**Background**

Police, fire and inspection crews need to look at roofs, masts and incident scenes from a distance. They buy from our catalogue, carry the equipment to site themselves and have no workshop there. We want to offer them a quadcopter surveillance drone with a stabilised 30x zoom camera. About 300 a year will be built.

**Goals**

- Fly for 30 minutes with the camera, drawing 360 W on average.
- Take-off mass of 3.05 kg, camera and battery included.
- Total thrust of at least 1.7 times the take-off weight, for gusts.
- Aim the camera from 15° above the horizon to straight down, and keep the picture level at 15° of bank.
- Set up, pack and change damaged limbs, battery or camera by hand, without tools.

**Constraints**

- Rotor tips within a 1.15 m circle, so that it can start from a van roof.
- Taken apart, no item longer than 420 mm, so that it fits the crews' cases.
- Battery of 22.2 V nominal, to suit the crews' chargers.
- A battery that is not locked in must not power the aircraft.
- It flies in rain and dust; the camera is to meet IP53.
- Standing on hard, level ground, the camera must not touch it, wherever it points.
- The camera module is already chosen: 60 mm in diameter, 72 mm long, 180 g, 5 V and 3 W.
- Works cost of no more than €5,000 each, with tooling spread over three years.

# The design

**Thirty minutes out of a 420 mm case**

Take-off at 3.05 kg means 30 N, or 7.5 N from each rotor. Six lithium cells give 22.2 V. At 9 Ah they hold 200 Wh, and half an hour at 360 W uses 180 Wh. That leaves a tenth, so the propellers must be large.

The case sets their size. I take 380 mm. Propellers of 330 mm would need 15 % more induced power (380 / 330), which eats the reserve. At the full 420 mm I would save a tenth, but on the same motor circle the tips would pass only 33 mm apart. With the motors 320 mm from the centre, neighbours stand 453 mm apart and the 380 mm tips clear each other by 73 mm. The tip circle is 1,020 mm. The limit would allow motors at 385 mm, but the bending moment at the arm's root would rise by 28 %.

I expect 16 N from such a propeller at 6,000 rpm for 0.36 N m. A 4008 outrunner of 380 rpm/V is rated at 0.25 N m and peaks at 0.44, so it hovers within its rating and covers gusts for a short time. Two 684 bearings carry its shaft. The motors hang under the arms, so the slipstream leaves downward without striking them.

Folding arms would save a step on site, but a hinge adds play and a damaged arm would still need tools. Instead, each arm plugs into a tapered socket and a sprung tab catches it. Full thrust gives 16 N × 229 mm = 3.7 N m at the socket's mouth. The spigot has 0.08 mm of play above and below, and the electrical connector floats, so it carries none of this.

Cost decides the arm's layout. Each socket, not each arm, is rolled by 2°, which tilts the thrust to help the aircraft yaw: 7.5 N × sin 2° × 0.32 m = 0.08 N m per rotor. One pair of arm moulds then serves all four corners. Coding keys in the connectors keep an arm in a corner of its own hand.

A speed controller sits in each arm's root, so the connector carries two supply blades and signals instead of three motor phases. A cooling plate between each motor and its pod's roof sticks out at the sides as fins. Steel sleeves take the motor screws' clamping, because nylon would creep under them.

**A frame that must not pinch its battery**

The camera needs the belly, so the battery goes in from above. A moulded PA6-GF30 frame forms its well and carries the arm and leg sockets. Arm and leg moments bend the well's walls, so a 2 mm flange joins the four sockets. Eight ribs guide the pack with 0.2 mm of play.

For the unlocked battery I considered a switch on each latch, but a switch can stick. Four springs under the pack are simpler. They press with 50 N when it is latched and 41 N where the connector parts, against 11 N of weight and about 20 N of grip. An unlatched pack rises 20 mm and disconnects. Two sliding latches hold it down.

Sealing the whole body against rain would mean a tight joint at every arm, leg and latch that crews pull apart. I let water in and lead it out. Rims 3.5 mm high surround the connector's and the wires' openings in the well's floor, scuppers drain through the leg sockets, and the belly has its own drains. Foam strips keep most of the rain out.

**Holding a 30x picture still**

At 30x even slight gear play shows, so geared servos lose to three direct-drive motors. Each gives 0.08 N m steadily and 0.12 at peak. The yaw motor moves most: about 0.6 kg at 50 mm, or 0.0015 kg m². Stopping from 120°/s in 0.1 s takes 0.03 N m. Roll and pitch move less but carry any imbalance; 0.5 kg that is 2 mm off costs 0.01 N m. Slots in the camera's cradle allow balancing.

Yaw and roll turn 20° each way; the aircraft itself turns for more. The leads can therefore twist inside 8 mm hollow shafts, and no slip ring is needed. The yaw arm carries everything below it from one side. I cast it in A356 aluminium with crossed ribs, because printed nylon is some forty times less stiff. The yoke is short and boxed, so I keep it in nylon, though its stiffness has yet to be worked out. Four silicone dampers carry the gimbal, each with a loose pin that catches it if the rubber tears.

The payload hangs from the belly by four hooks of its own, which climb ramps of 1 in 4, and a lever drives them home. Two hooks are longer than the others, so it fits one way only.

**Moulds where there are many, powder where there are few**

Shells, arms, legs and propellers are moulded. Each propeller hand needs 600 a year, and glass-filled nylon is cheap; each is sanded to a balance of 0.5 g mm. The mount, yoke, battery latches and tab covers are printed in PA12, since their undercuts would need costly moulds for 300 to 600 a year. Fins, guards, gaskets and plates are flat, so they are laser-cut. Motors, connectors, cells, camera and radio are bought.

The frame is filled first with springs, sockets, boards and heat sink, then the shells close round it. The belly's four leads lie in loops, long enough to plug in while it hangs 75 mm low. Leads with unlike pins have unlike plugs. The gimbal leads are threaded with their plugs on, before each motor is seated, and meet in three joiners behind a cover that goes on with them. A rotor motor can be changed, but the arm's halves are bonded, so a faulty speed controller costs an arm.

**Against the brief**

- Mass, 3.05 kg: missed. I estimate 3.37 kg.
- 30 minutes at 360 W: missed. Power grows to 360 × (3.37 / 3.05)^1.5 = 418 W, which empties the pack in 29 minutes with no reserve. Frame, shells, arms and legs weigh about 0.8 kg, so walls a fifth thinner, which have to be worked out against their loads, save only 0.16 of the surplus 0.32 kg. Cells of 280 Wh/kg instead of 222 must save 0.90 - 200 / 280 = 0.19 kg more, and samples have to be weighed and tried at full current.
- Thrust, 1.7 times weight: to be tested. 4 × 16 N / 33 N gives 1.9, for short bursts.
- Camera travel: met, with 30° up, 120° down and 20° of roll each way. Flying forward with the nose 15° down leaves 30 - 15 = 15° above the horizon; a stop at 20° up would leave only 5.
- Camera module: met. Ribs clamp its 60 mm through silicone bands, the 36.9 + 36 = 73 mm between window and cradle take its 72, and the gimbal board gives it 5 V.
- No tools: met for arms, legs, battery and payload. A propeller changed without its arm needs a hex key.
- Tip circle, 1.15 m: met, 1,020 mm.
- Longest item, 420 mm: met, 380 mm, with the propeller turned across its arm.
- 22.2 V: met, though a charger's lead must also close the pack's presence contact.
- Unlocked battery: missed with only one latch shut. The guides then let the pack's middle rise about 0.4 / 40 × 64 = 0.6 mm, but its presence contact opens only at 2.5, so each latch needs a switch as well. With both latches open, the springs have about 10 N to spare, which is to be tested.
- Rain and IP53: to be tested. The ball's halves overlap at their seam; the body only drains.
- Ground clearance: to be tested. The hood sweeps about 83 mm round an axis 110 mm above the floor, which leaves 27 mm on unloaded legs, or 25 at full roll. Legs that reach 16 mm less far down would leave 9, and the aircraft's weight would take about 6 of these. The longer legs give about 6 × (330 / 311)^3 = 7 mm, and 7 / 0.8 = 9 with walls a fifth thinner. That leaves 16 mm for a slippery floor, where they give more. A load test of the lightened legs on such a floor must show that this is enough; until then it should land with the camera level.
- Cost: not costed. The shared arm moulds, moulded propellers and printed small runs serve it, but parts, work and tooling, the last spread over 3 × 300 = 900 aircraft, have to be priced against the €5,000 before release.

Three weak spots remain. Full thrust draws about 50 A, and held steadily that could take the pack board's copper to some 190 °C, an estimate to be tested before boards are ordered. Under lithium cells that could start a fire, so soldered copper bars must carry the current; their section has to be worked out from the 4 × 15 = 60 A that the speed controllers let through and the heat the cells can bear, and they add some mass. The roll motor's bearings stand 6 mm apart and carry the ball 79 mm away: 0.35 kg gives 0.27 N m, or 45 N on each, and the yoke adds to it, so a hard landing could dent them. That shock has to be worked out against their static rating before release; if it is too much, they must stand further apart. The camera's lowest sway on its arm should lie near 50 Hz, below the rotors' 68 to 100 Hz, and that also needs a test.

The model that follows doesn't yet have the copper bars, latch switches, thinner walls or lighter cells. All four hold up its release: the bars and switches for safety, the others because your brief isn't surely met without them.

design.py (build123d, millimetres) builds the pieces and their assembly, and ends with product, the parts list, where each made piece names the folder of its shop programs. Its other words: bodies: what moves as one, the first standing still; joins: how the copies of a body hold; joints: a tree, each at 0 in the pose drawn; holds_by: the pair that keeps a setting, or hand, or load; stops: copies that meet at the end of a range; springs: their two ends; cables: drawn only; order: each copy with the way it comes from, and how far; show: about six seconds of the product at work; bends: pressed aside as the other moves; yearly: how many are made in a year; spec: the ratings, loads, sizes and flows of such a product; drives: what moves each axis; tools: tool points with their payload; balances: it walks, flies, swims or balances. Part 1 of 4:

FILE: design.py
"""Surveillance quadcopter with a three-axis 30x zoom ball camera.

The lens looks along -y and the arms lie on the diagonals. Arm and leg pieces are drawn with x along their arm;
airframe pieces keep their heights above a common datum, which lies LIFT above the floor.
"""

import functools
import math

from build123d import *


# Layout
LIFT = 22  # the legs are drawn unloaded and reach this far below the datum; the aircraft's weight takes about 7 back
MOTOR_R = 320  # centre to each rotor axis
PROP_R = 190
CORNERS = {"A": -45, "C": 45, "D": 135, "B": 225}  # direction of each arm
BLADES = {"A": 48, "C": -47, "D": 48, "B": -41}
WHITE, BLACK = "AD", "CB"  # white corners turn anticlockwise, black ones clockwise
CANT, CANT_Z = 2, 283  # each socket rolls its arm about this height, so that thrust helps the rotor's torque to yaw the aircraft
DRAFT = 0.6
FIT = 0.15  # play between moulded faces
SEAT_FIT = 0.08  # play at the faces that carry an arm's thrust or a leg's load
PILOT_22, PILOT_29 = 1.8, 2.5  # holes for 2.2 and 2.9 tapping screws
CLEAR_2, CLEAR_22, CLEAR_25, CLEAR_3 = 2.2, 2.5, 2.8, 3.3
LIMITER_D, LIMITER_L, LIMITER_HOLE = 4.5, 2.5, 4.6  # where an M3 screw passes through nylon, it is tightened on a steel sleeve

# Body shells
WALL = 2
DECK_Z, SEAM_Z, LEDGE_Z, BELLY_Z, NECK_Z = 306, 266, 236, 221.5, 209
UPPER_SIDE = [(85.2, 256, 0), (83.6, 284, 45), (79.6, 299.5, 10), (71, 305.3, 10)]  # half width, height, blend
LOWER_SIDE = [(85.25, 276, 0), (83.2, 243, 20), (78, 232.5, 14), (58, BELLY_Z, 12)]
DRUM_R = 84.4  # the round core that shows as a V on each side
CORNER_U = 92.5  # centre to the corner faces
CHIN = [(89.5, 238), (62.7, BELLY_Z)]  # slanted facet under each corner
NECK_R = 60
NOSE_W, NOSE_Y, TAIL_W, TAIL_Y = 52, -78, 46, 69
LAP_S, LAP_H = 83.6, 1.6  # half-lap of the seam
TOWERS = [(sx * 72, sy * 26) for sx in (1, -1) for sy in (1, -1)]  # shell screws
DECK_SCREWS = [(-y, -x) for x, y in TOWERS if x * y < 0]  # with the shell screws, they tie the deck to the frame on both sides of each battery latch
LUG_Z, LUG_T = 280, 2
FIN_T, FIN_TONGUE, FIN_ROOT, FIN_HALF, FIN_TIP, FIN_RISE = 1.5, 36, 57.5, 35, 94, 13
FIN_Z = LEDGE_Z - FIN_T - 0.05
FIN_SLOT_ROOT, FIN_RIB_V = 72, 12
NECK_SEAMS, SEAM_W, SEAM_DEEP, SEAM_TOP = (-34, 0, 34), 0.8, 0.3, 255  # upright grooves on both sides of the neck and above the fins
NOSE_NOTCH_W, NOSE_NOTCH_H = 14, 6
GUARD_T, GUARD_L, GUARD_TOP, GUARD_FOOT = 1, 17, 32, 44
GUARD_SCREWS, GUARD_PILOT_L = [(7, 13), (7, -13)], 7
VENT_AT, VENT_D = (0, 38), 5
DRAIN_D, SIDE_DRAIN = 3, 66.5  # a hole in the belly's slope under the left and the right fin
DRAINS = [(s * x, y) for s in (1, -1) for x, y in ((18, -70), (55, 0), (27, 49))]  # round the belly's floor, clear of the payload
LEAD_HOLE, COLLAR_H = 8, 4  # a collar keeps the belly's water out of the sonar housing

# Centre frame, with the sockets that show red at the corners
WELL_U, WELL_S, WELL_TOP, FLOOR_Z = 62.5, 78, 302, 245.7
FRAME_WALL, SPRUE_AT, SPRUE_D = 1.5, (0, 15), 5
FLANGE_U, FLANGE_S = 86, 80.5  # a flange round the well joins the four sockets, so that arms and legs don't bend its walls on to the battery
# Rain in the open well stands behind a rim at each opening of the floor, and leaves by scuppers through the leg sockets
RIM_H, RIM_T, WIRE_WAY, SCUPPER_V, SCUPPER_W, SCUPPER_H = 3.5, 1.2, (55.2, 59.9, -10, 10), 18, 3, 3
SOCKET_U, SOCKET_W, SOCKET_Z = 90.6, 23.9, 238.3
LEG_ROOM_W, LEG_ROOM_Z0, LEG_ROOM_Z1 = 20.5, 240, 264.5
SEAL_U, SEAL_T = 86.4, 2  # foam between each socket and the shells, squeezed 25 to 40 % along its outer edge
SEAL_OUTSIDE = [(9, 303.7), (13, 302.7), (17, 300.9), (20.8, 298.9), (23.2, 296), (25.2, 290.5), (27.2, 285), (28.2, 280), (29.4, 267), (27.7, 248), (26.8, 244), (25.2, 241), (24.2, 237.8), (19, 237.8)]
SEAL_INSIDE = [(19, 238.8), (22.9, 242.6), (23.3, 280), (23, 285), (21.8, 290.5), (20.3, 293.7), (18.5, 296.4), (16, 298.5), (13, 300.2), (9.5, 301.2), (5, 301.7)]
STACK = [(42, 0), (0, 42), (-42, 0), (0, -42)]  # board screws
BOARD_T, THIN_BOARD_T, STACK_GAP = 1.6, 1.2, 6
POWER_Z = 235
FLIGHT_Z = POWER_Z - STACK_GAP - BOARD_T
RADIO_Y, RADIO_T, SINK_SCREW = 8, 5, 14
# The heat sink is a cross of sheet under the radio, whose four arms rise and lie on the side fins' tongues
SINK_T, SINK_ARM_W, SINK_RISER, SINK_TIP, SINK_RISE = 1.5, 24, 56, 69, 16.3
SINK_Z = FLIGHT_Z - RADIO_T - 0.5 - SINK_T
ARM_WIRE_U, ARM_WIRE_V = 38, 5  # where the arms' supply wires meet the power board
# Gyroscopes and barometer ride on a steel plate on four gel pads, beside the radio's heat sink: 30 Hz, against the rotors' 68 to 100
SENSOR_AT, SENSOR_W, SENSOR_TRAY_Z, SENSOR_FLOOR_T, GEL_W, GEL_PITCH, SENSOR_PLATE_W, SENSOR_PLATE_T = (27, -27), 20, 213.2, 1.5, 4, 16, 22, 3
SENSOR_PLATE_Z = SENSOR_TRAY_Z + SENSOR_FLOOR_T + GEL_W
SENSOR_Z = SENSOR_PLATE_Z + SENSOR_PLATE_T

# Battery
CAP_Z, CAP_TOP, CAP_WALL = 307.2, 332, 1.6
CAP_EDGE = [(63.6, -51), (60.5, -40), (66.5, 0), (60.5, 40), (63.6, 51)]  # one of its four sides
CAP_SCREW_R = 73
CROWN_D, CROWN_DEEP = 34, 0.3  # round panel on top
TUB_U, TUB_S, TUB_WALL = 54, 69, 1.2
TUB_Z = FLOOR_Z + 0.3  # the springs lift the battery against its latches; a hand presses it home to let them shut
GUIDE_V, GUIDE_TOP, GUIDE_PLAY, TUB_CHAMFER = 27, 290, 0.2, 0.8  # eight ribs of the well, drafted as the tub is, locate the battery
GASKET_T, GASKET_W = 2, 3  # soft foam, squeezed by 40 %, and still by 15 to 35 % when cap and deck have given under the latches
CELL_W, CELL_T, CELLS, TAB_U, TAB_W, TAB_LAP = 93, 9, 6, 48, 20, 4
TRAY_W, TRAY_Z, TRAY_T, TOP_PLATE_T = 94, 257.5, 1.5, 1  # flat plates under and over the cells
PAD_T, PAD_ROOM = 5, 4  # soft foam between plates and cells; at 1.5 each it has given way to 9 % of swelling
CELL_Z = TRAY_Z + TRAY_T + PAD_ROOM
TOP_PLATE_Z = CELL_Z + CELLS * CELL_T + PAD_ROOM
PACK_BOARD_Z, PACK_SCREW, TRAY_INSERT_D, CELL_WIRE_U, CELL_WIRE_V = 253.6, 36, 3, 27, 8
# A cover on each side shuts the cells' tabs in, and holds the leads in grooves beside them
TAB_COVER_U, TAB_COVER_T, TAB_COVER_Z, TAB_LEAD_U, TAB_LEAD_V, TAB_GROOVE = 50.2, 0.8, (266.5, 309.5), 49.5, 13.3, 3.4
# Four springs push with 50 N, and still with 41 N where the connector parts, against 11 N of weight and 20 N of grip: an unlatched battery rises 20 mm
EJECT_R, EJECT_D, EJECT_WIRE, EJECT_L, EJECT_PIN_H, EJECT_MOUTH = 55, 11, 0.8, 10.5, 8, 16.4
# Battery connector: the plug lies in a pocket of the tub, behind a flange, and the socket's head floats in its base
BLADE_L, BLADE_W, BLADE_FLANGE, BLADE_FLOAT, BLADE_LEAD_IN, BLADE_ROOF = 28, 10, 2, 0.8, 1, 251.3
SOCKET_GASKET_T, SOCKET_GASKET_W, SOCKET_GASKET_ROOM = 2, 4, 1.3
NOTCH_U, NOTCH_Z, NOTCH_W = 62, 313, 19
LEDGE_RIB_V, LEDGE_RIB_T = 7, 1.3  # two ribs carry each latch's 20 N from its ledge on to the tub's wall
SLIDER_TRAVEL, SLIDER_FOOT, SPRING_U, SPRING_L, SPRING_WIRE = 4.8, 69.6, 70.8, 13.6, 0.45
RAIL_U0, RAIL_HALF, STEM_U = 67.4, 6.3, 77  # the latch runs on two rails, one each side of its spring
RAIL_U1 = SPRING_U + SPRING_L - SLIDER_TRAVEL
NOSE_RAMP = (2.2, 0.8)  # under the latch's nose; it draws the battery down
BASE_SCREW = (75, 13.5)

# Arms
ARM_WALL = 1.5
SPIGOT_U, ROOT_U, TUBE_U, FLARE_U, POD_U = 64, 93, 128, 268, 304
# Sections: half width, bottom, top, half width of the flat top, drop of the shoulder, bottom corner
ROOT = (22.2, 266.7, 300.2, 4, 20.3, 2.5)
TUBE_IN = (11, 282.2, 298.3, 4.5, 7, 4)
TUBE_OUT = (10, 282.6, 297.6, 4.2, 6.5, 4)
POD_NECK = (19, 278.2, 299.4, 8, 4, 3)
POD_R, POD_Z0, POD_RIM, POD_TOP = 26.5, 277.5, 299, 301.3
LAMP_ANGLE, LAMP_R, LAMP_Z, LAMP_W, LAMP_HOLE = 19, 26.8, 288, 7, 2.3
PLATE_Z, PLATE_R, WING_R, WING_HALF = 295.8, 22, 33.5, 17
MOTOR_SEAT_Z = 299.8
PEGS = [(72, 270), (170, 294.6), (240, 285.6)]
PEG_D, PEG_L, PEG_LEAD_IN, PEG_HOLE, PEG_HOLE_L, PEG_BOSS_D = 2, 2.5, 0.3, 2.1, 6, 4.8
PEG_DATUM, PEG_SLOT = PEGS[1], 2.7  # the middle peg has a round hole; the others have slots that point at it, so the halves may shrink unalike
ESC_Z, ESC_W, ESC_TAIL_W, ESC_END = 285.5, 39, 14, 140
PHASE_U, PHASE_V = 76, 12  # where the motor's wires leave the board
PLUG_W, PLUG_H, PLUG_FLOAT, PLUG_FLANGE = 22, 8, 0.5, 1.5  # arm connector; its socket floats in the frame's window, so the spigot alone carries the arm
KEY_V, KEY_W, KEY_H, KEY_L = 5, 1.6, 0.9, 5  # coding keys: white and black corners have them on opposite sides
LATCH_W, LATCH_Z, LATCH_T, LATCH_ROOT, BARB_U, BARB_H = 8, 294.2, 2, 119, 86, 1.3
BUTTON = (98, 109)
SHELF_Z, SHELF_T, SHELF_U, SHELF_DRAIN = 292.2, 1.9, 79.5, (90.8, 93.8)  # the latch lies in a walled pocket, which drains to both sides and stops it
BARB_HOOK = 10  # degrees; barb and catch are undercut, so that a pull draws the barb in
WIRE_Z = 290
MOTOR_PLUG_U, MOTOR_PLUG_Z, MOTOR_PLUG_L, MOTOR_PLUG_W, MOTOR_PLUG_H = 285, 291.3, 16, 11, 5  # it clicks into a clip in the neck from below, with the motor
CLIP_L, CLIP_T, CLIP_BARB, CLIP_Z, CLIP_TONGUE_W, CLIP_RIB_T = 7.4, 0.8, 0.7, 295, 8, 1.8

# Rotor motor: outrunner 4008
MOTOR_D, MOTOR_H, MOTOR_BASE, MOTOR_PCD, BELL_PCD, MOTOR_SHAFT = 45, 19, 4, 25, 19, 4
SEAT_Z = PLATE_Z - MOTOR_H

# Propeller hub, measured down from the bell
HUB_D, HUB_T, GUSSET_R, GUSSET_END, GUSSET_T = 36, 2.5, 13, 11.5, 2
STEM_D, STEM_L, DRIVE_D, DRIVE_L, DRIVE_FLATS = 9, 18.5, 7, 6.5, 5.6
HUB_CORE_R, HUB_CUTTER_R, SCALLOP_R = 4.7, 3, 4
HUB_THREAD, PILOT_L = 8, 4
BOSS_D, BOSS_H = 14.6, 10
# The propeller's washer is screwed down on the hub's spigot, clear of the nylon; an O-ring under it holds the propeller on the hub's shoulder
HUB_SPIGOT_D, HUB_L, PROP_WASHER_D, PROP_WASHER_T, PROP_CORD, PROP_GROOVE_D, PROP_GROOVE_H = 5, STEM_L + BOSS_H + 0.2, 9, 0.8, 1.5, 8.6, 1
ROOT_BLEND = [(4.5, 3.6, 4.2), (9, 3.5, 2.9), (13, 3.2, 2), (18, 2, 0.5)]  # where each blade flows into the boss: radius, half width, half height
PROP_Z = SEAT_Z - STEM_L - BOSS_H / 2
# Blade: radius, leading edge, trailing edge, pitch angle, thickness
BLADE = [(4, 4.5, -4.5, 8, 4.6), (16, 4.5, -4.5, 10, 3.4), (40, 7, -8, 17, 2.8), (72, 12, -14.5, 17, 2.5), (98, 11.5, -21, 14, 2.2),
         (125, 10, -14.5, 11.5, 1.9), (160, 8.5, -10.5, 9.5, 1.6), (180, 7.5, -8.5, 8.5, 1.4), (PROP_R, 2, -7.5, 8, 1.3)]
BLADE_EDGE = 0.9  # blunt edges

# Legs, along the line from hip to foot
HIP, LEG_SLOPE, LEG_WALL = (96, 253), 56, 2
# Distance along that line, outer face, rim, half width
LEG_ROWS = [(-8, -2, -16.8, 11.6), (30, 6.9, -7.2, 11), (60, 13.2, -0.4, 10.4), (90, 17, 4, 9.8), (120, 15.4, 4.8, 9.3), (150, 12.6, 3.2, 8.8),
            (190, 9, 0.2, 8.1), (230, 5.5, -2.7, 7.4), (270, 2.2, -5.6, 6.8), (338, -3.4, -10.4, 5.8)]
LEG_NOTCH, LEG_BAY, LEG_NOTCHES, LEG_RIB = 31, 54.5, 4, 1
FOOT_U0, FOOT_U1, FOOT_W, FOOT_T, SCOOP_D, LEG_HEEL = 264.5, 282.5, 17, 3, 8, 322
TENON_U, TENON_W, TENON_Z0, TENON_Z1 = 77, 22, 242, 255.5
TENON_SLOT_W, TENON_SLOT_PITCH = 3.2, 6.3
HEAD_U0, HEAD_U1, HEAD_W = 63, 90, 31
HEAD_CATCH, TONGUE_ROOT, TONGUE_W = 67, 79.5, 10
GUIDE_H, GUIDE_T, ROOF_U = 2.2, 1.7, 87.6  # hard guides along both sides of the leg head, and the end of the roof on which it bears
LEG_PIN, LEG_PIN_D, LEG_PIN_HOLE = (83, 248.5), 2.52, 2.5  # a spring pin as it sits in its drilled hole
CUSHION_T = 7  # squeezed to 5 beside the leg head

# Payload mount
MOUNT_Z, MOUNT_TOP, MOUNT_HALF, MOUNT_WALL = 194.5, NECK_Z, 47, 1.6
DAMPERS = [(sx * 33, sy * 33) for sx in (1, -1) for sy in (1, -1)]
DAMPER_D, DAMPER_NECK, DAMPER_BORE = 14, 7, 4
SAFETY_D, SAFETY_HEAD, SAFETY_L, SAFETY_PLAY = 2.5, 9, 22.5, 1.5  # a loose pin through each damper catches the gimbal if the rubber lets go
HOOKS, HOOK_SLIDE = ((-12, 8), (10, 5)), 5.4  # y and length; the long hooks don't enter the rear keyholes, so the payload goes on one way only
HOOK_WEDGE, HOOK_TAKE_UP = 0.25, 1.2  # the hooks climb ramps of 1 in 4, which draw the mount's rim on to the belly and lock themselves
KEYHOLE_AT, KEYHOLE_ROOM, KEYHOLE_WALL = (MOUNT_HALF + 0.3, -3.7), (6, 37, 4.4), 1.2  # a cover on each side shuts the keyholes off from the electronics
CONTACT_Z, CONTACT_PITCH = 207.8, 2.4  # the socket's ramped leaves wipe on to the plug's pads here, 0.8 above their free height
LEVER_AT, LEVER_CAM, LEVER_T, LEVER_TURN = (3, -62), 11.2, 5.2, 90
BUFFER_W, BUFFER_H, BUFFER_L, BUFFER_SQUEEZE = 12, 6, 8, 1.1  # the cam drives the wedges home with 20 N through a rubber buffer
BUFFER_AT = (LEVER_AT[0], LEVER_AT[1] + LEVER_CAM - BUFFER_SQUEEZE + BUFFER_L / 2, NECK_Z - BUFFER_H - 0.6)
LEVER_Z = NECK_Z - LEVER_T
LEVER_LUG_R, LEVER_LUG_ARC, LEVER_LUG_W, LEVER_BUSH_D, LEVER_BUSH_L = 6.5, 50, 2.4, 4.5, 7.5
FRICTION_T = 3  # squeezed by 0.7, of which the lever's scatter takes 0.3 at most
GIMBAL_BOARD_Z, GIMBAL_SCREW, PAYLOAD_PLUG_Y = 200.5, 21, -21
CARRIER_Z, CARRIER_TOP = 180, 185
SONAR_SCREW, SONAR_DRAIN, SONAR_SEAM = (16, 59), (13, 60.5), 11
COMPASS_AT = (TAIL_W / 2 - 2.5, 61.3, 194.5)  # in the sonar housing, far from the battery's current

# Gimbal
LENS_Z, PITCH_Y, BALL_X = 88, -17, 5
PITCH_NOW, PITCH_UP, PITCH_DOWN, SWING, OVERRUN = 6, 30, 120, 20, 4  # degrees; the stops lie OVERRUN past the travel
GM_D, GM_H, GM_PCD, GM_BORE = 35, 16, 18, 8  # gimbal motor 2808
CAP_D, CAP_H, CAP_FLAT, CAP_BOSS_D = 47, 6, 29, 26
FLANGE_T, CAP_BOSS_H = 1.5, 1  # the boss stops short, on thermal putty, so that cap and motor clamp the housing's flange
GM_RIM_PCD, RIM_SEAT = 31, 4  # four small screws go through cap and flange into each stator, and key it
GM_SEAT_D, GM_SEAT_H, GM_PILOT_D = 35.2, 1, 13  # a recess centres each stator, and a pilot each bell
LEAD_WAY = 8.4  # the gimbal's cable ways and hollow shafts pass a plug of 7 x 2.8 beside three leads
JOINER, JOINER_Z = (8, 3.2, 12), 128  # three in-line plugs behind the arm's cover
CAMERA_JOINER_W = 7  # the camera's has a finer pitch than the motors' two
GROOVE_W, GROOVE_PITCH, GROOVE_DEEP, GROOVES, HEAD_SEAT = 1.5, 2.5, 4.3, 17, 5
YAW_CAP_Z, ROLL_CAP_Y, PITCH_CAP_X = 161, 71.5, -49.5  # inner face of each finned cap
ROTOR_FACE = FLANGE_T + GM_H
YAW_RING_D, YAW_RING_TOP, ROLL_RING_D, ROLL_RING_Y, PITCH_RING_D, PITCH_RING_X = 49, 176.5, 47, 53.3, 53, -38.5
STOP_R, ROLL_STOP_R, STOP_W, STOP_ARC = 21, 20, 2.6, 16
YAW_ARM_W, COVER_Y, COVER_Z, COVER_KNEE, COVER_BEND, COVER_LIP = 33, 41, 113.5, 144, 32, 8
CAST_WALL, BEAM_Z, BEAM_TOP, LID_T, LID_Y = 1.8, 163, 174.5, 1, 14  # the yaw arm is cast in aluminium
BRACE_Y, BRACE_Z, BRACE_T = 45.5, 124, 2.4  # crossed ribs brace its channel: the camera rings at 48, 56 and 108 Hz, above the loops' band and beside the rotors'
BEAM = [(-23.5, 4), (23.5, 4), (21, 43), (-21, 43)]  # from the yaw motor's ring to the knee
KNEE_HOLES, ARM_RIM_W, ARM_RIM_H = [(45, 164), (50, 154)], 2.5, 0.6
PITCH_BULGE = 10  # the pitch motor's ring swells toward the back
YOKE_H, YOKE_Y, YOKE_CLEAR, YOKE_SEAM, YOKE_SCREW = 30, 52.5, 51, 24, (34, 10)
IDLER_X0, IDLER_X1, IDLER_D, SIDE_CAP_W = 51, 61, 47, 34
PIN_X0, PIN_X1, PIN_HEAD, PIN_SCREW, PIN_BORE = 45, 55.6, 14, 8.5, 7.8  # idler pin; its slit bush goes in after the harness

# Camera ball, about the pitch axis
BALL_R, BALL_Y, BALL_WALL = 49, 11, 1.6
LEFT_FACE, RIGHT_FACE = -42.8, 45.3
BEARING_D, BEARING_SEAT, BEARING_X = 19, 18.9, RIGHT_FACE - 5
RECESS_X = PITCH_CAP_X + ROTOR_FACE - BALL_X
BARREL_R, BARREL_Y = 38.5, -30
BEAD_R, BEAD_Y0, BEAD_Y1 = 37.3, -28.2, -27  # the hood's bead is trapped between the halves
BALL_LAP, BALL_LIP, BALL_TONGUE = 1.5, 1.3, 1.1  # the halves overlap against rain
HOOD_R, HOOD_Y, RIM_Y, BAFFLE_Y, WINDOW_D, WINDOW_T = 44, -68.5, -71.5, -38, 48, 1.1
BAFFLE_D, BAFFLE_HOLE, RIM_BORE, RIM_L, LENS_Y = 73.6, 44, 80, 5.5, -35.5
BALL_SCREWS = [(24, 40), (24, -40), (-22.5, 33), (-22.5, -33)]
PORT_AT, PORT_L, PORT_W, PORT_SEAT, PORT_SCOOP = (-2, -34.5), 14.2, 4.8, 27, 2.6  # the recess is scooped out above the port for a fingertip
CARD_W, CARD_L, CARD_T, CARD_PROUD = 11, 15, 1, 1.5  # microSD; it stands out of the recess's floor, under the plug
CAMERA_D, CAMERA_Y0, CAMERA_Y1, CAMERA_SCREW = 60, -18, 36, (9, 9)
SADDLES_Y, SADDLE_Z, BAND_W, BAND_T = (-15.5, 31), (14.5, 25), 5, 1  # ribs of both halves clamp the camera, front and rear, through silicone bands
CRADLE_T, CRADLE_W, CRADLE_FRONT, CRADLE_END = 1.5, 26, -14, 16

SUB, CUT_TO = Mode.SUBTRACT, Mode.INTERSECT
ALONG_X = Plane.YZ  # sketches in (y, z), heights along x
ALONG_Y = Plane((0, 0, 0), x_dir=(0, 0, 1), z_dir=(0, 1, 0))  # sketches in (z, x), heights along y
CHIN_WAY = Vector(CHIN[1][0] - CHIN[0][0], 0, CHIN[1][1] - CHIN[0][1]).normalized()
GUARD = Location(Plane(Vector(CHIN[0][0], 0, CHIN[0][1]) + CHIN_WAY * 2.5, x_dir=CHIN_WAY, z_dir=(-CHIN_WAY.Z, 0, CHIN_WAY.X)))
LEG_PLANE = Plane((HIP[0], 0, HIP[1]), x_dir=(math.cos(math.radians(LEG_SLOPE)), 0, -math.sin(math.radians(LEG_SLOPE))),
                  z_dir=(math.sin(math.radians(LEG_SLOPE)), 0, math.cos(math.radians(LEG_SLOPE))))


# Features that many pieces use

def slope(degrees):
    return math.tan(math.radians(degrees))


def polar(r, degrees):
    return r * math.cos(math.radians(degrees)), r * math.sin(math.radians(degrees))


def turned(point, degrees):
    c, s = polar(1, degrees)
    return (c * point[0] - s * point[1], s * point[0] + c * point[1], *point[2:])


def rectangle(x0, x1, y0, y1):
    return [(x0, y0), (x1, y0), (x1, y1), (x0, y1)]


def fourfold(points, start=0):
    return [turned(p, start + 90 * k) for k in range(4) for p in points]


def octagon(u, s):
    """A square whose sides face the arms at u, with its corners cut at s."""
    half = u * math.sqrt(2) - s
    return fourfold([(s, -half), (s, half)])


def inset(points, by):
    """A polygon with every side moved inward."""
    sides = list(zip(points, points[1:] + points[:1]))
    way = math.copysign(1, sum(a[0] * b[1] - b[0] * a[1] for a, b in sides))
    normals = [Vector(a[1] - b[1], b[0] - a[0]).normalized() * way for a, b in sides]
    moves = [(m + n) * (by / (1 + m.dot(n))) for m, n in zip(normals[-1:] + normals[:-1], normals)]
    return [(p[0] + m.X, p[1] + m.Y) for p, m in zip(points, moves)]


def prism(points, h0, h1, draft=0, radius=0, plane=Plane.XY, mode=Mode.ADD):
    """An outline at height h0, extruded to h1; it narrows by draft, and radius rounds its corners."""
    with BuildPart() as body:
        for h, lean in ((h0, 0), (h1, abs(h1 - h0) * slope(draft)))[:2 if draft else 1]:
            with BuildSketch(plane.offset(h)) as outline:
                with BuildLine():
                    Polyline(*inset(list(points), lean), close=True)
                make_face()
                if radius:
                    fillet(outline.vertices(), radius - lean)
        if draft:
            loft(ruled=True)
        else:
            extrude(amount=h1 - h0, dir=plane.z_dir)
    add(body.part, mode=mode)


def block(x0, x1, y0, y1, z0, z1, draft=0, radius=0, mode=Mode.ADD):
    prism(rectangle(x0, x1, y0, y1), z0, z1, draft, radius, mode=mode)


def side_prism(points, y0, y1, draft=0, radius=0, mode=Mode.ADD):
    """An outline in (x, z), extruded from y0 to y1."""
    prism([(z, x) for x, z in points], y0, y1, draft, radius, ALONG_Y, mode)


def post(at, d, h0, h1, draft=0, plane=Plane.XY, mode=Mode.ADD):
    """A round boss or hole, d across at height h0, that narrows by draft toward h1."""
    foot = Plane(plane.from_local_coords((*at, h0)), z_dir=plane.z_dir * math.copysign(1, h1 - h0))
    length = abs(h1 - h0)
    add(Solid.make_cone(d / 2, d / 2 - length * slope(draft), length, foot) if draft else Solid.make_cylinder(d / 2, length, foot), mode=mode)


def lathe(profile, axis=Axis.Z, mode=Mode.ADD):
    """A profile of (radius, height) points, revolved about z or y."""
    with BuildPart() as body:
        with BuildSketch(Plane.XZ if axis == Axis.Z else Plane.XY):
            with BuildLine():
                Polyline(*profile, close=True)
            make_face()
        revolve(axis=axis)
    add(body.part, mode=mode)


def arc_bar(r, middle, span, width, h0, h1, plane=Plane.XY, mode=Mode.ADD):
    """A stop lug, or the slot in which it runs."""
    with BuildPart() as bar:
        with BuildSketch(plane.offset(h0)):
            SlotArc(Edge.make_circle(r, start_angle=middle - span / 2, end_angle=middle + span / 2), width)
        extrude(amount=h1 - h0, dir=plane.z_dir)
    add(bar.part, mode=mode)


def stop_lug(middle, h0, h1, plane=Plane.XY, r=STOP_R):
    arc_bar(r, middle, STOP_ARC, STOP_W, h0, h1, plane)


def stop_slot(middle, travel, h0, h1, plane):
    arc_bar(STOP_R, middle, travel + STOP_ARC, STOP_W + 0.6, h0, h1, plane, SUB)


def bolt_circle(pcd):
    return [polar(pcd / 2, 45 + 90 * k) for k in range(4)]


def between(rows, x):
    """A row at x, on a smooth curve through the given rows that never overshoots them."""
    k = max(i for i in range(len(rows) - 1) if i == 0 or rows[i][0] <= x)
    rates = [[(v - u) / (b[0] - a[0]) for u, v in zip(a, b)] for a, b in zip(rows, rows[1:])]
    slopes = [rates[0], *([2 * p * q / (p + q) if p * q > 0 else 0 for p, q in zip(a, b)] for a, b in zip(rates, rates[1:])), rates[-1]]
    h = rows[k + 1][0] - rows[k][0]
    t = (x - rows[k][0]) / h
    return [(1 + 2 * t) * (1 - t) ** 2 * a + t * (1 - t) ** 2 * h * p + t * t * (3 - 2 * t) * b + t * t * (t - 1) * h * q
            for a, b, p, q in zip(rows[k], rows[k + 1], slopes[k], slopes[k + 1])]


def toothed_arc(centre, r, a0, a1, teeth):
    """The serrated edge of a fin."""
    return [(centre + x, y) for k in range(2 * teeth + 1) for x, y in [polar(r - 0.8 * (1 - k % 2), a0 + (a1 - a0) * k / (2 * teeth))]]


# Body

def rounded_square(side, wall):
    """A square body whose four sides follow a profile; with a wall, the room inside it."""
    with BuildPart() as quarter:
        with BuildSketch(Plane.XZ) as profile:
            with BuildLine():
                Polyline(*inset([*(row[:2] for row in side), (-10, side[-1][1]), (-10, side[0][1])], wall), close=True)
            make_face()
            for s, z, blend_r in side[1:]:
                fillet(profile.vertices().sort_by_distance((s - wall, z))[0], blend_r - wall)
        extrude(amount=100, both=True)
        for way in (1, -1):
            split(bisect_by=Plane((0, 0, 0), z_dir=(1, way, 0)))
    with BuildPart() as body:
        with PolarLocations(0, 4):
            add(quarter.part)
    return body.part


@functools.cache
def upper_skin(wall=0):
    with BuildPart() as skin:
        add(rounded_square(UPPER_SIDE, wall))
        lathe([(0, SEAM_Z), (DRUM_R - wall, SEAM_Z), (83.1 - wall, DECK_Z - wall - 0.6), (82.5 - wall, DECK_Z - wall), (0, DECK_Z - wall)])
        split(bisect_by=Plane.XY.offset(SEAM_Z), keep=Keep.TOP)
    return skin.part


def upper_rebate(mode):
    block(-LAP_S - 0.05, LAP_S + 0.05, -LAP_S - 0.05, LAP_S + 0.05, SEAM_Z, SEAM_Z + LAP_H + FIT, 3, mode=mode)


def make_upper_shell():
    with BuildPart() as shell:
        add(upper_skin())
        prism(fourfold([(CORNER_U, CORNER_U)], 45), SEAM_Z, DECK_Z, DRAFT, mode=CUT_TO)  # opens an arch at each corner
        add(upper_skin(WALL), mode=SUB)
        upper_rebate(SUB)
        for at in TOWERS + DECK_SCREWS:
            post(at, 6, DECK_Z - 1, LUG_Z + LUG_T, DRAFT)
            post(at, PILOT_29, LUG_Z + LUG_T, LUG_Z + 16, DRAFT, mode=SUB)
        prism(octagon(TUB_U + 0.5, TUB_S + 1), DECK_Z - 3, DECK_Z + 1, mode=SUB)  # battery opening
        with PolarLocations(CAP_SCREW_R - 2, 4):
            block(-3, 5, -3, 3, DECK_Z - 3, DECK_Z + 1, radius=2, mode=SUB)
        with PolarLocations(0, 2, CORNERS["A"]):
            block(SLIDER_FOOT - 1.8, SLIDER_FOOT, -2, 2, DECK_Z - 0.5, DECK_Z + 2.5)  # stops the battery latch
            for side in (1, -1):
                post((BASE_SCREW[0], side * BASE_SCREW[1]), CLEAR_22, DECK_Z - 3, DECK_Z + 1, mode=SUB)
    return shell.part


@functools.cache
def lower_skin(wall=0):
    with BuildPart() as skin:
        add(rounded_square(LOWER_SIDE, wall))
        post((0, 0), 2 * (DRUM_R - wall - 0.1), SEAM_Z, LEDGE_Z + wall, 1.6)
        block(-NOSE_W / 2 + wall, NOSE_W / 2 - wall, -LOWER_SIDE[0][0] + 0.7 + wall, -50, SEAM_Z, LEDGE_Z + wall, DRAFT, 8 - wall)
        block(-NOSE_W / 2 + wall + 0.5, NOSE_W / 2 - wall - 0.5, NOSE_Y + wall, -40, LEDGE_Z + 4, NECK_Z + wall, 1, 7 - wall)
        block(-TAIL_W / 2 + wall, TAIL_W / 2 - wall, 40, TAIL_Y - wall, LEDGE_Z, NECK_Z + wall, 1, 6 - wall)
        outline = inset([(CORNER_U + 0.5, SEAM_Z + 5), (SOCKET_U, 241), *CHIN, (CHIN[1][0] - 0.4, 200), (0, 200), (0, SEAM_Z + 5)], wall)[:5]
        for a in (45, 135):
            prism(outline + [(-u, z) for u, z in outline[::-1]], -120, 120, plane=Plane.XZ.rotated((0, 0, a)), mode=CUT_TO)
        post((0, 0), 2 * (NECK_R + 2.2 - wall), BELLY_Z + 6, NECK_Z + wall, 6)
        split(bisect_by=Plane.XY.offset(SEAM_Z), keep=Keep.BOTTOM)
    return skin.part


def corner_notches(mode):
    with PolarLocations(0, 4, 45):
        block(80, 100, -SOCKET_W - 0.4, SOCKET_W + 0.4, SEAM_Z + 3, CHIN[0][1], DRAFT, mode=mode)


def fin_slot(reach):
    with BuildPart() as slot:
        block(FIN_SLOT_ROOT, reach, -FIN_TONGUE / 2 - 0.1, FIN_TONGUE / 2 + 0.1, LEDGE_Z - FIN_T - 0.1, LEDGE_Z)
    return slot.part


def tower_wells(mode):
    for at in TOWERS:
        post(at, 7, BELLY_Z, LUG_Z - 1.6, 0.5, mode=mode)


def lead_hole(mode):
    """It passes the plugs of sonar and compass."""
    post((0, SONAR_SCREW[1]), LEAD_HOLE, NECK_Z + WALL + COLLAR_H, NECK_Z, DRAFT, mode=mode)


def hook_ramp(y, length):
    """The wedge under a payload hook, in (y, z); it starts at the keyhole's wide part."""
    floor, foot, end = NECK_Z + WALL, y + length / 2 - HOOK_SLIDE + 0.2, y + length / 2 + HOOK_TAKE_UP
    return [(foot, floor), (end, floor), (end, floor + 0.2 + (end - foot) * HOOK_WEDGE), (foot, floor + 0.2)]


def lower_shell_moulding():
    floor = NECK_Z + WALL
    with BuildPart() as shell:
        add(lower_skin())
        add(lower_skin(WALL), mode=SUB)
        with BuildPart():  # lap of the seam
            block(-LAP_S + 0.05, LAP_S - 0.05, -LAP_S + 0.05, LAP_S - 0.05, SEAM_Z, SEAM_Z + LAP_H, 3)
            block(-LAP_S + 1, LAP_S - 1, -LAP_S + 1, LAP_S - 1, SEAM_Z, SEAM_Z + LAP_H, mode=SUB)
            prism(fourfold([(SOCKET_U - 1, SOCKET_U - 1)], 45), SEAM_Z, SEAM_Z + LAP_H, mode=CUT_TO)
        with BuildPart():  # bosses behind the corner guards
            for mouth in guard_pilots():
                middle = mouth.offset(-4).origin
                post((middle.X, middle.Y), 6.5, BELLY_Z, CHIN[0][1], 0.5)
            add(lower_skin(WALL / 2), mode=CUT_TO)
        with BuildPart():  # ribs under the fins' tongues
            with PolarLocations(0, 4):
                for v in (-FIN_RIB_V, FIN_RIB_V):
                    block(FIN_ROOT + 5, LOWER_SIDE[1][0], v - 0.75, v + 0.75, NECK_Z, FIN_Z - 0.1, 0.5)
            add(lower_skin(WALL / 2), mode=CUT_TO)
        with BuildPart():  # screw towers
            for at in TOWERS:
                post(at, 9.8, BELLY_Z, LUG_Z, DRAFT)
            add(rounded_square([(LOWER_SIDE[0][0] + 1, WELL_TOP, 0), *LOWER_SIDE[1:]], WALL / 2), mode=CUT_TO)
        tower_wells(SUB)
        for at in TOWERS:
            post(at, CLEAR_3, LUG_Z - 2, LUG_Z, mode=SUB)
        corner_notches(SUB)
        with PolarLocations(0, 4):
            add(fin_slot(FIN_TIP), mode=SUB)
        for side in (1, -1):  # keyholes and ramps for the payload's hooks
            for y, length in HOOKS:
                inner, front, back = side * (MOUNT_HALF - MOUNT_WALL - 0.8), y - length / 2 - HOOK_SLIDE - 0.2, y + length / 2 + HOOK_TAKE_UP
                block(inner, side * (MOUNT_HALF + 0.2), front, back, NECK_Z, floor, mode=SUB)
                block(inner, side * (MOUNT_HALF + 3), front, front + length + 0.4, NECK_Z, floor, mode=SUB)
                prism(hook_ramp(y, length), side * (MOUNT_HALF + 0.2), side * (MOUNT_HALF + 2.8), plane=ALONG_X)
            post((side * SONAR_SCREW[0], SONAR_SCREW[1]), CLEAR_22, NECK_Z, floor, mode=SUB)
            post((side * SIDE_DRAIN, 0), DRAIN_D, BELLY_Z, FIN_Z - 2, DRAFT, mode=SUB)
        for at in DRAINS:
            post(at, DRAIN_D, NECK_Z, floor, mode=SUB)
        block(-10.1, 10.1, PAYLOAD_PLUG_Y - 3.1, PAYLOAD_PLUG_Y + 3.1, NECK_Z, floor, mode=SUB)
        post((0, SONAR_SCREW[1]), LEAD_HOLE + 3, floor, floor + COLLAR_H, DRAFT)
        lead_hole(SUB)
        with BuildPart(mode=SUB):  # grooves on the neck and above the fins
            for y in NECK_SEAMS:
                for side in (1, -1):
                    block(side * (MOUNT_HALF + 1), side * (NECK_R + 3), y - SEAM_W / 2 - 0.1, y + SEAM_W / 2 + 0.1, NECK_Z, BELLY_Z, 0.5)
            post((0, 0), 2 * (NECK_R + 2.2 - SEAM_DEEP), BELLY_Z + 6, NECK_Z, 6, mode=SUB)
            with BuildPart():
                for y in NECK_SEAMS:
                    block(-FIN_TIP, FIN_TIP, y - SEAM_W / 2 - 0.1, y + SEAM_W / 2 + 0.1, LEDGE_Z, SEAM_TOP, 0.5)
                add(rounded_square(LOWER_SIDE, SEAM_DEEP), mode=SUB)
                post((0, 0), 2 * (DRUM_R - SEAM_DEEP - 0.1), SEAM_Z, LEDGE_Z, 1.6, mode=SUB)
        block(-NOSE_NOTCH_W / 2, NOSE_NOTCH_W / 2, NOSE_Y - 2, NOSE_Y + 1.1, NECK_Z, NECK_Z + NOSE_NOTCH_H, 1, mode=SUB)  # notch over the lever
        post(VENT_AT, VENT_D, NECK_Z, floor, mode=SUB)
        post(LEVER_AT, 8, floor, floor + 5, DRAFT)
        post(LEVER_AT, 4, NECK_Z, floor + 3.5, mode=SUB)  # takes an M3 insert
        arc_bar(LEVER_LUG_R, 180 + LEVER_LUG_ARC / 2, LEVER_LUG_ARC, LEVER_LUG_W, NECK_Z - 2, NECK_Z, Plane((*LEVER_AT, 0)))  # stops the lever
    return shell.part


def guard_pilots():
    """A plane at the mouth of each pilot hole for the corner guards, looking outward."""
    return [Plane(Rot(0, 0, a) * GUARD * Pos(*at)) for a in CORNERS.values() for at in GUARD_SCREWS]


def make_lower_shell():
    with BuildPart() as shell:
        add(lower_shell_moulding())
        for mouth in guard_pilots():
            post((0, 0), PILOT_22, 0, -GUARD_PILOT_L, plane=mouth, mode=SUB)
    return shell.part


def arch(u, size, wall=0, past=0, half=True):
    """An arm's section at u: a flat-topped arch, drafted away from the upright seam."""
    w, z0, z1, flat, drop, r = size
    w, z0, z1, drop, r, k = w - wall, z0 + wall, z1 - wall, drop - wall * 0.7, max(r - wall * 0.7, 1), slope(1)
    with BuildSketch(ALONG_X.offset(u)) as section:
        with BuildLine():
            for s in (1,) if half else (1, -1):
                Line((-past, z1 + k * past), (s * flat, z1 - k * flat))
                Bezier((s * flat, z1 - k * flat), (s * w, z1 - k * w), (s * w, z1 - drop))
                Line((s * w, z1 - drop), (s * w, z0 + r))
                Bezier((s * w, z0 + r), (s * w, z0 + k * w), (s * (w - r), z0 + k * (w - r)))
                Line((s * (w - r), z0 + k * (w - r)), (-past, z0 - k * past))
            if half:
                Line((-past, z0 - k * past), (-past, z1 + k * past))
        make_face()
    return section.sketch.face()

def spigot(u, socket=False):
    """The spigot's section at u, or its socket's: close above and below, with room across for the glued seam."""
    less = (ROOT_U - u) * slope(DRAFT)
    across, upright = (less - FIT, less - SEAT_FIT) if socket else (less, less)
    return (ROOT[0] - across, ROOT[1] + upright, ROOT[2] - upright, ROOT[3], ROOT[4] - upright, ROOT[5])


CATCH_Z = spigot(BARB_U, True)[2]
CATCH_U = BARB_U - BARB_H * slope(BARB_HOOK)


def cant(c):
    """The roll of corner c's arm in its socket."""
    return Pos(0, 0, CANT_Z) * Rot(CANT if c in WHITE else -CANT, 0, 0) * Pos(0, 0, -CANT_Z)


def socket_rooms(c, reach):
    """What a side core leaves free at one corner: the arm's socket, the leg's socket, the connector's window and two scuppers."""
    lean = (reach - SOCKET_U) * slope(DRAFT)
    w, z0, z1, guide = LEG_ROOM_W + lean, LEG_ROOM_Z0 - lean, LEG_ROOM_Z1 + lean, HEAD_W / 2 + SEAT_FIT + lean
    window = PLUG_W / 2 + PLUG_FLOAT
    with BuildPart() as arm_room:
        loft([arch(u, spigot(u, True), half=False) for u in (WELL_U + 0.1, reach)], ruled=True)
        block(WELL_U - 3, WELL_U + 1, -window, window, ESC_Z - PLUG_H - PLUG_FLOAT, ESC_Z + PLUG_FLOAT)
    side = [(guide, z0), (guide, LEG_ROOM_Z0 + GUIDE_H - lean), (w, z0 + 4), (w, z1)]
    with BuildPart() as leg_room:
        prism(side + [(-v, z) for v, z in side[::-1]], reach, WELL_U + 0.1, DRAFT, plane=ALONG_X)
        for s in (1, -1):  # upper guides
            root = HEAD_W / 2 + SEAT_FIT - (SOCKET_U - WELL_U) * slope(DRAFT)
            prism(rectangle(s * root, s * (root + GUIDE_T), LEG_ROOM_Z1 - GUIDE_H - 0.5, LEG_ROOM_Z1 + 1), WELL_U, ROOF_U, DRAFT, plane=ALONG_X, mode=SUB)
        prism(rectangle(-w + 0.1, w - 0.1, z1 - 2, z1 + 5), reach, ROOF_U, DRAFT, plane=ALONG_X)
        for v in (-SCUPPER_V, SCUPPER_V):
            block(WELL_U - FRAME_WALL - 0.5, WELL_U + 0.5, v - SCUPPER_W / 2, v + SCUPPER_W / 2, FLOOR_Z, FLOOR_Z + SCUPPER_H)
    with BuildPart() as rooms:
        add([cant(c) * arm_room.part, leg_room.part])
    return Rot(0, 0, CORNERS[c]) * rooms.part


def battery_well(mode):
    prism(octagon(WELL_U - FRAME_WALL + 0.2, WELL_S - FRAME_WALL + 0.2), WELL_TOP + 1, FLOOR_Z, 0.5, mode=mode)


EJECT_AT = fourfold([(EJECT_R, 0)])


def blade_outline(more=0):
    return rectangle(-BLADE_L / 2 - more, BLADE_L / 2 + more, -BLADE_W / 2 - more, BLADE_W / 2 + more)


def floor_openings():
    """For the battery socket's head, and for each arm's wires."""
    return [blade_outline(BLADE_FLOAT + 0.05), *([turned(at, a) for at in rectangle(*WIRE_WAY)] for a in CORNERS.values())]


def floor_holes(mode):
    for outline in floor_openings():
        prism(outline, FLOOR_Z + RIM_H, FLOOR_Z - FRAME_WALL, DRAFT, mode=mode)


def make_centre_frame():
    under = FLOOR_Z - FRAME_WALL
    with BuildPart() as corner:
        with BuildSketch(ALONG_X.offset(WELL_U - 1)):
            with BuildLine():
                for s in (1, -1):
                    Bezier((s * 4, WELL_TOP), (s * (SOCKET_W - 0.3), WELL_TOP), (s * SOCKET_W, LUG_Z))
                    Polyline((s * SOCKET_W, LUG_Z), (s * (SOCKET_W - 0.5), SOCKET_Z + 4), (s * (SOCKET_W - 5), SOCKET_Z), (0, SOCKET_Z))
                Line((4, WELL_TOP), (-4, WELL_TOP))
            make_face()
        extrude(amount=40, dir=(1, 0, 0))
        side_prism([(WELL_U - 1, LUG_Z), (WELL_U - 1, WELL_TOP), (SOCKET_U - 0.3, WELL_TOP), (SOCKET_U, LUG_Z), (SOCKET_U - 0.8, 242),
                    (SOCKET_U - 2, SOCKET_Z), (WELL_U - 0.5, SOCKET_Z)], -30, 30, mode=CUT_TO)
        block(WELL_U - 2.1, WELL_U + 0.5, -SOCKET_W + 4.5, SOCKET_W - 4.5, FLOOR_Z - 0.5, SOCKET_Z, DRAFT)
    with BuildPart() as frame:
        prism(octagon(WELL_U, WELL_S), LUG_Z, WELL_TOP - 0.3, 0.5)
        prism(octagon(WELL_U, WELL_S), LUG_Z, under, 0.5)
        with PolarLocations(0, 4, 45):
            add(corner.part)
        prism(octagon(FLANGE_U, FLANGE_S), LUG_Z, LUG_Z + LUG_T)
        for at in TOWERS + DECK_SCREWS:
            post(at, CLEAR_3, LUG_Z, LUG_Z + LUG_T, mode=SUB)
        battery_well(SUB)
        with PolarLocations(0, 4):
            pin = EJECT_D / 2 - EJECT_WIRE - 0.1
            for x, y in ((pin, 0.9), (0.9, pin)):  # a cross that guides the eject spring
                block(EJECT_R - x, EJECT_R + x, -y, y, FLOOR_Z, FLOOR_Z + EJECT_PIN_H, 2)
            block(SINK_RISER + 2, SINK_TIP - 1, -0.75, 0.75, under, SINK_Z + SINK_RISE + SINK_T + 0.1, DRAFT)  # keeps the heat sink on the fin
        for outline in floor_openings():
            prism(inset(outline, -RIM_T), FLOOR_Z, FLOOR_Z + RIM_H, DRAFT)
        floor_holes(SUB)
        for c in CORNERS:
            add(socket_rooms(c, SOCKET_U + 1), mode=SUB)
        with PolarLocations(0, 4, 45):
            side_prism([(BARB_U - 6, WELL_TOP - 3), *((CATCH_U + (z - CATCH_Z) * slope(BARB_HOOK), z) for z in (WELL_TOP - 3, WELL_TOP + 1)), (BARB_U - 6, WELL_TOP + 1)],
                       -LATCH_W / 2 - 1, LATCH_W / 2 + 1, mode=SUB)  # the arm latch catches here
            block(HEAD_U0 + 0.1, HEAD_CATCH + 1, -TONGUE_W / 2 - 0.5, TONGUE_W / 2 + 0.5, SOCKET_Z, LEG_ROOM_Z0 + 1, mode=SUB)  # the leg head catches here
            face = TUB_U + GUIDE_PLAY - (CAP_Z - FLOOR_Z) * slope(DRAFT)
            for v in (-GUIDE_V, GUIDE_V):  # battery guides, with a lead-in
                block(face, WELL_U - 0.7, v - 0.95, v + 0.95, FLOOR_Z, GUIDE_TOP, DRAFT)
                side_prism([(face, GUIDE_TOP - 5), (face + 2.5, GUIDE_TOP), (face, GUIDE_TOP)], v - 1, v + 1, mode=SUB)
        post(SPRUE_AT, SPRUE_D, under, FLOOR_Z, mode=SUB)
        for at in STACK:
            post(at, 7.8, under, POWER_Z + BOARD_T, DRAFT)
            post(at, 4, POWER_Z + BOARD_T, under, mode=SUB)  # takes an M3 insert
    return frame.part


def make_socket_gasket():
    with BuildPart() as gasket:
        prism(blade_outline(SOCKET_GASKET_W), 0, SOCKET_GASKET_T, radius=1)
        prism(blade_outline(), 0, SOCKET_GASKET_T, mode=SUB)
    return gasket.part


def make_sensor_tray():
    """It hangs from two of the flight board's screws; its wall stops the sensor plate in a hard landing."""
    (x, y), (screw, _), room = SENSOR_AT, STACK[0], SENSOR_PLATE_W / 2 + 1
    half = room + 1.2
    with BuildPart() as hanger:
        block(x + half - 9, x + half, y + room, y + room + 2.4, SENSOR_TRAY_Z, FLIGHT_Z)
        prism([(x + half - 9, y + room), (x + half, y + room), (screw + 4.5, -1), (screw + 4.5, 4), (screw - 4.5, 4)], FLIGHT_Z - LIMITER_L, FLIGHT_Z)
        post((screw, 0), LIMITER_HOLE, FLIGHT_Z - LIMITER_L, FLIGHT_Z, mode=SUB)
    with BuildPart() as tray:
        block(x - half, x + half, y - half, y + half, SENSOR_TRAY_Z, SENSOR_Z, radius=1)
        block(x - room, x + room, y - room, y + room, SENSOR_TRAY_Z + SENSOR_FLOOR_T, SENSOR_Z, mode=SUB)
        post(SENSOR_AT, 10, SENSOR_TRAY_Z, SENSOR_Z, mode=SUB)  # drain
        add(hanger.part)
        mirror(hanger.part, about=Plane((0, 0, 0), z_dir=(1, 1, 0)))
    return tray.part


def make_sensor_plate():
    return slab(SENSOR_PLATE_W, SENSOR_PLATE_W, 0, SENSOR_PLATE_T, 1.5)


def make_corner_seal():
    half = SEAL_OUTSIDE + SEAL_INSIDE
    with BuildPart() as seal:
        prism(half + [(-v, z) for v, z in half[::-1]], 0, SEAL_T)
    return seal.part


def side_fin_outline():
    r = (FIN_HALF ** 2 + FIN_RISE ** 2) / (2 * FIN_RISE)
    reach = math.degrees(math.asin(FIN_HALF / r))
    half = FIN_TONGUE / 2
    return [(FIN_ROOT, -half), (FIN_TIP - FIN_RISE - 0.6, -half), *toothed_arc(FIN_TIP - r, r, -reach, reach, 20), (FIN_TIP - FIN_RISE - 0.6, half), (FIN_ROOT, half)]


def make_side_fin():
    with BuildPart() as fin:
        prism(side_fin_outline(), 0, FIN_T)
    return fin.part


def corner_guard_outline():
    return [(0, -GUARD_TOP / 2), (GUARD_L, -GUARD_FOOT / 2), (GUARD_L, GUARD_FOOT / 2), (0, GUARD_TOP / 2)]


def make_corner_guard():
    with BuildPart() as guard:
        prism(corner_guard_outline(), 0, GUARD_T, radius=1.5)
        for at in GUARD_SCREWS:
            post(at, CLEAR_22, 0, GUARD_T, mode=SUB)
    return guard.part


SINK_PLATE = rectangle(-20, 20, -SINK_ARM_W / 2, RADIO_Y + 15)


def make_heat_sink():
    t, inner = SINK_T, SINK_RISER - SINK_T
    with BuildPart() as arm:
        with BuildSketch(Plane.XZ) as section:
            Polygon((0, 0), (SINK_RISER, 0), (SINK_RISER, SINK_RISE), (SINK_TIP, SINK_RISE), (SINK_TIP, SINK_RISE + t), (inner, SINK_RISE + t), (inner, t), (0, t), align=None)
            for corner, radius in (((SINK_RISER, 0), 2 * t), ((inner, t), t), ((SINK_RISER, SINK_RISE), t), ((inner, SINK_RISE + t), 2 * t)):
                fillet(section.vertices().sort_by_distance(corner)[0], radius)
        extrude(amount=SINK_ARM_W / 2, both=True)
    with BuildPart() as sink:
        prism(SINK_PLATE, 0, t)
        with PolarLocations(0, 4):
            add(arm.part)
        for x in (-SINK_SCREW, SINK_SCREW):
            post((x, RADIO_Y), CLEAR_25, 0, t, mode=SUB)
    return sink.part


SONAR_PLANE = Plane((0, 67.3, 183.8), x_dir=(1, 0, 0), z_dir=(0, -math.sin(math.radians(22)), math.cos(math.radians(22))))


def make_keyhole_cover():
    width, length, height = KEYHOLE_ROOM
    with BuildPart() as cover:
        block(-width / 2 - KEYHOLE_WALL, width / 2 + KEYHOLE_WALL, -length / 2 - KEYHOLE_WALL, length / 2 + KEYHOLE_WALL, 0, height + KEYHOLE_WALL, radius=KEYHOLE_WALL)
        block(-width / 2, width / 2, -length / 2, length / 2, 0, height, mode=SUB)
    return cover.part


def make_sonar_housing():
    side = [(51, NECK_Z), (51, 199), (59, 180.4), (75.6, 187.2), (67.5, 206), (67.5, NECK_Z)]
    with BuildPart() as housing:
        prism(side, -TAIL_W / 2 + 1, TAIL_W / 2 - 1, plane=ALONG_X)
        fillet(housing.edges().filter_by(lambda e: e.center().Z < NECK_Z - 0.1 and (abs(e.center().X) > 1 or e.center().Z < 190)), 2.5)
        prism(inset([(51, NECK_Z + 5), *side[1:-1], (67.5, NECK_Z + 5)], 1.5), -TAIL_W / 2 + 2.5, TAIL_W / 2 - 2.5, plane=ALONG_X, mode=SUB)
        for s in (1, -1):
            block(s * (SONAR_SCREW[0] - 2.5), s * (TAIL_W / 2 - 2), SONAR_SCREW[1] - 2.5, SONAR_SCREW[1] + 2.5, NECK_Z - 8, NECK_Z)
            post((s * SONAR_SCREW[0], SONAR_SCREW[1]), PILOT_22, NECK_Z - 8, NECK_Z, mode=SUB)
            post((s * SONAR_DRAIN[0], SONAR_DRAIN[1]), DRAIN_D, side[2][1] - 1, side[2][1] + 4, mode=SUB)  # drains at the lowest edge
        post((0, 0), 10.1, -1, 3, plane=SONAR_PLANE, mode=SUB)
        with BuildPart(mode=SUB):  # seam round the nose
            prism(rectangle(-TAIL_W, TAIL_W, -TAIL_W, TAIL_W), SONAR_SEAM, SONAR_SEAM + SEAM_W, plane=SONAR_PLANE)
            with BuildPart(mode=SUB) as nose:
                prism(inset(side, SEAM_DEEP), -TAIL_W / 2 + 1 + SEAM_DEEP, TAIL_W / 2 - 1 - SEAM_DEEP, plane=ALONG_X)
                fillet(nose.edges().filter_by(lambda e: e.center().Z < 200 and abs(e.center().X) > 1), 2.5 - SEAM_DEEP)
    return housing.part


# Battery

def cap_outline():
    return fourfold(CAP_EDGE, 45)


@functools.cache
def cap_skin(wall=0):
    with BuildPart() as skin:
        prism(inset(cap_outline(), wall), CAP_Z, CAP_TOP - wall, 2)
        for a, eave, crown in ((45, (66.5, 319.5), 28), (135, (66.5, 319.5), 28), (0, (81, 320.4), 31), (90, (81, 320.4), 31)):
            fall = (CAP_TOP - eave[1]) / (eave[0] - crown)
            roof = [(100, CAP_Z - 5), (100, CAP_TOP - wall - fall * (100 - crown)), (crown, CAP_TOP - wall)]
            prism(roof + [(-u, z) for u, z in roof[::-1]], -120, 120, plane=Plane.XZ.rotated((0, 0, a)), mode=CUT_TO)
        if not wall:
            fillet(skin.edges().filter_by(lambda e: e.center().Z > CAP_Z + 1), 1.2)
        with PolarLocations(0, 2, CORNERS["A"]):  # ledges for the latches
            block(NOTCH_U - wall - 0.5, 80, -NOTCH_W / 2 - wall - 0.3, NOTCH_W / 2 + wall + 0.3, CAP_TOP, NOTCH_Z - wall, 1, mode=SUB)
    return skin.part


def make_battery_cap():
    with BuildPart() as inside:
        for at in fourfold([(CAP_SCREW_R, 0)]):
            post(at, 5, CAP_TOP, CAP_Z + TUB_WALL, DRAFT)
            post(at, PILOT_22, CAP_Z + TUB_WALL, 319.5, DRAFT, mode=SUB)
        post((0, 0), 71.4, CAP_TOP, TOP_PLATE_Z + TOP_PLATE_T, DRAFT)  # ring that holds the top plate down
        post((0, 0), 69.1, TOP_PLATE_Z, CAP_TOP, DRAFT, mode=SUB)
        with Locations(Rot(0, 0, CORNERS["C"])):
            block(30, 40, -3, 3, CAP_Z, CAP_TOP, DRAFT, mode=SUB)  # lets the receiver's lead out
        with PolarLocations(0, 2, CORNERS["A"]):
            for v in (-LEDGE_RIB_V, LEDGE_RIB_V):
                block(TUB_U - TUB_WALL - 0.5, CAP_SCREW_R, v - LEDGE_RIB_T / 2, v + LEDGE_RIB_T / 2, CAP_TOP, CAP_Z + TUB_WALL, DRAFT)
        add(cap_skin(CAP_WALL / 2), mode=CUT_TO)
    with BuildPart() as cap:
        add(cap_skin())
        add(cap_skin(CAP_WALL), mode=SUB)
        add(inside.part)
        post((0, 0), CROWN_D, CAP_TOP, CAP_TOP - CROWN_DEEP, 10, mode=SUB)
    return cap.part


def tub_room(mode):
    prism(octagon(TUB_U - TUB_WALL, TUB_S - TUB_WALL), CAP_Z + TUB_WALL, TUB_Z + TUB_WALL, DRAFT, mode=mode)


def tub_pockets(wall, mode):
    """Hollows under the tub, or with a wall their humps inside it: one shields the plug, and four funnel the eject springs in."""
    prism(blade_outline(BLADE_FLOAT + RIM_T + 1 + wall), TUB_Z, BLADE_ROOF + wall, 2, 1 + wall, mode=mode)
    for at in EJECT_AT:
        post(at, EJECT_MOUTH + 2.5 * wall, TUB_Z, FLOOR_Z + EJECT_L + wall, 13, mode=mode)


def make_battery_tub():
    floor = TUB_Z + TUB_WALL
    with BuildPart() as tub:
        prism(octagon(TUB_U, TUB_S), CAP_Z, TUB_Z, DRAFT)
        chamfer(tub.edges().group_by(Axis.Z)[0], TUB_CHAMFER)
        prism(inset(cap_outline(), CAP_WALL + 0.1), CAP_Z, CAP_Z + TUB_WALL)  # backs the cap's skirt under the latches
        tub_room(SUB)
        tub_pockets(TUB_WALL, Mode.ADD)
        tub_pockets(0, SUB)
        for at in fourfold([(CAP_SCREW_R, 0)]):
            post(at, CLEAR_22, CAP_Z, CAP_Z + TUB_WALL, mode=SUB)
        with PolarLocations(0, 4, 45):
            for v in (-22, 22):  # ribs that carry and locate the tray
                block(33, TUB_U - 1.1, v - 0.6, v + 0.6, floor, TRAY_Z, DRAFT)
                block(TRAY_W / 2 + 0.15, TUB_U - 0.7, v - 1, v + 1, floor, CAP_Z, 0.5)
        prism(blade_outline(0.1), BLADE_ROOF, BLADE_ROOF + TUB_WALL, mode=SUB)
    return tub.part


def make_battery_gasket():
    with BuildPart() as gasket:
        prism(inset(cap_outline(), 0.5), 0, GASKET_T)
        prism(inset(cap_outline(), 0.5 + GASKET_W), 0, GASKET_T, mode=SUB)
    return gasket.part


def make_cell_pad():
    with BuildPart() as pad:
        block(-CELL_W / 2, CELL_W / 2, -CELL_W / 2, CELL_W / 2, 0, PAD_T, radius=4)
    return pad.part


def make_cell_tray():
    """The pack board hangs under it, so that cells, board and receiver are wired in the open and go into the tub as one."""
    with BuildPart() as tray:
        block(-TRAY_W / 2, TRAY_W / 2, -TRAY_W / 2, TRAY_W / 2, TRAY_Z, TRAY_Z + TRAY_T, radius=6)
        for at in fourfold([(PACK_SCREW, 0)], 45):
            post(at, 6.5, PACK_BOARD_Z + BOARD_T, TRAY_Z)
            post(at, TRAY_INSERT_D, PACK_BOARD_Z + BOARD_T, TRAY_Z + TRAY_T - 0.7, mode=SUB)  # takes an M2 insert
        prism([turned(at, -45) for at in rectangle(-4.5, 4.5, -4.4, -1.6)], PACK_BOARD_Z + BOARD_T, TRAY_Z)  # backs the board behind its plug
    return tray.part


def make_tab_cover():
    t, back, foot = TAB_COVER_T, TRAY_W / 2, TRAY_Z - TAB_COVER_T
    half, front = TAB_GROOVE / 2 + t, TAB_LEAD_U + TAB_GROOVE / 2
    with BuildPart() as cover:
        block(TAB_COVER_U, TAB_COVER_U + t, half - TAB_LEAD_V, TAB_LEAD_V - half, *TAB_COVER_Z)
        block(back - 5, back + t, -TAB_LEAD_V - half, TAB_LEAD_V + half, foot, TRAY_Z)  # bonded under the tray
        for v in (-TAB_LEAD_V, TAB_LEAD_V):  # a lead snaps in between the lips of each groove
            block(back, front, v - half, v + half, foot, TAB_COVER_Z[1])
            post((TAB_LEAD_U, v), TAB_GROOVE, foot, TAB_COVER_Z[1], mode=SUB)
            block(TAB_LEAD_U, front, v - 1.3, v + 1.3, foot, TAB_COVER_Z[1], mode=SUB)
    return cover.part


def make_cell_plate():
    with BuildPart() as plate:
        block(-TRAY_W / 2, TRAY_W / 2, -TRAY_W / 2, TRAY_W / 2, 0, TOP_PLATE_T, radius=8)
        block(TRAY_W / 2 - 8, TRAY_W, -2.5, 2.5, 0, TOP_PLATE_T, radius=2, mode=SUB)  # for the receiver's lead
    return plate.part
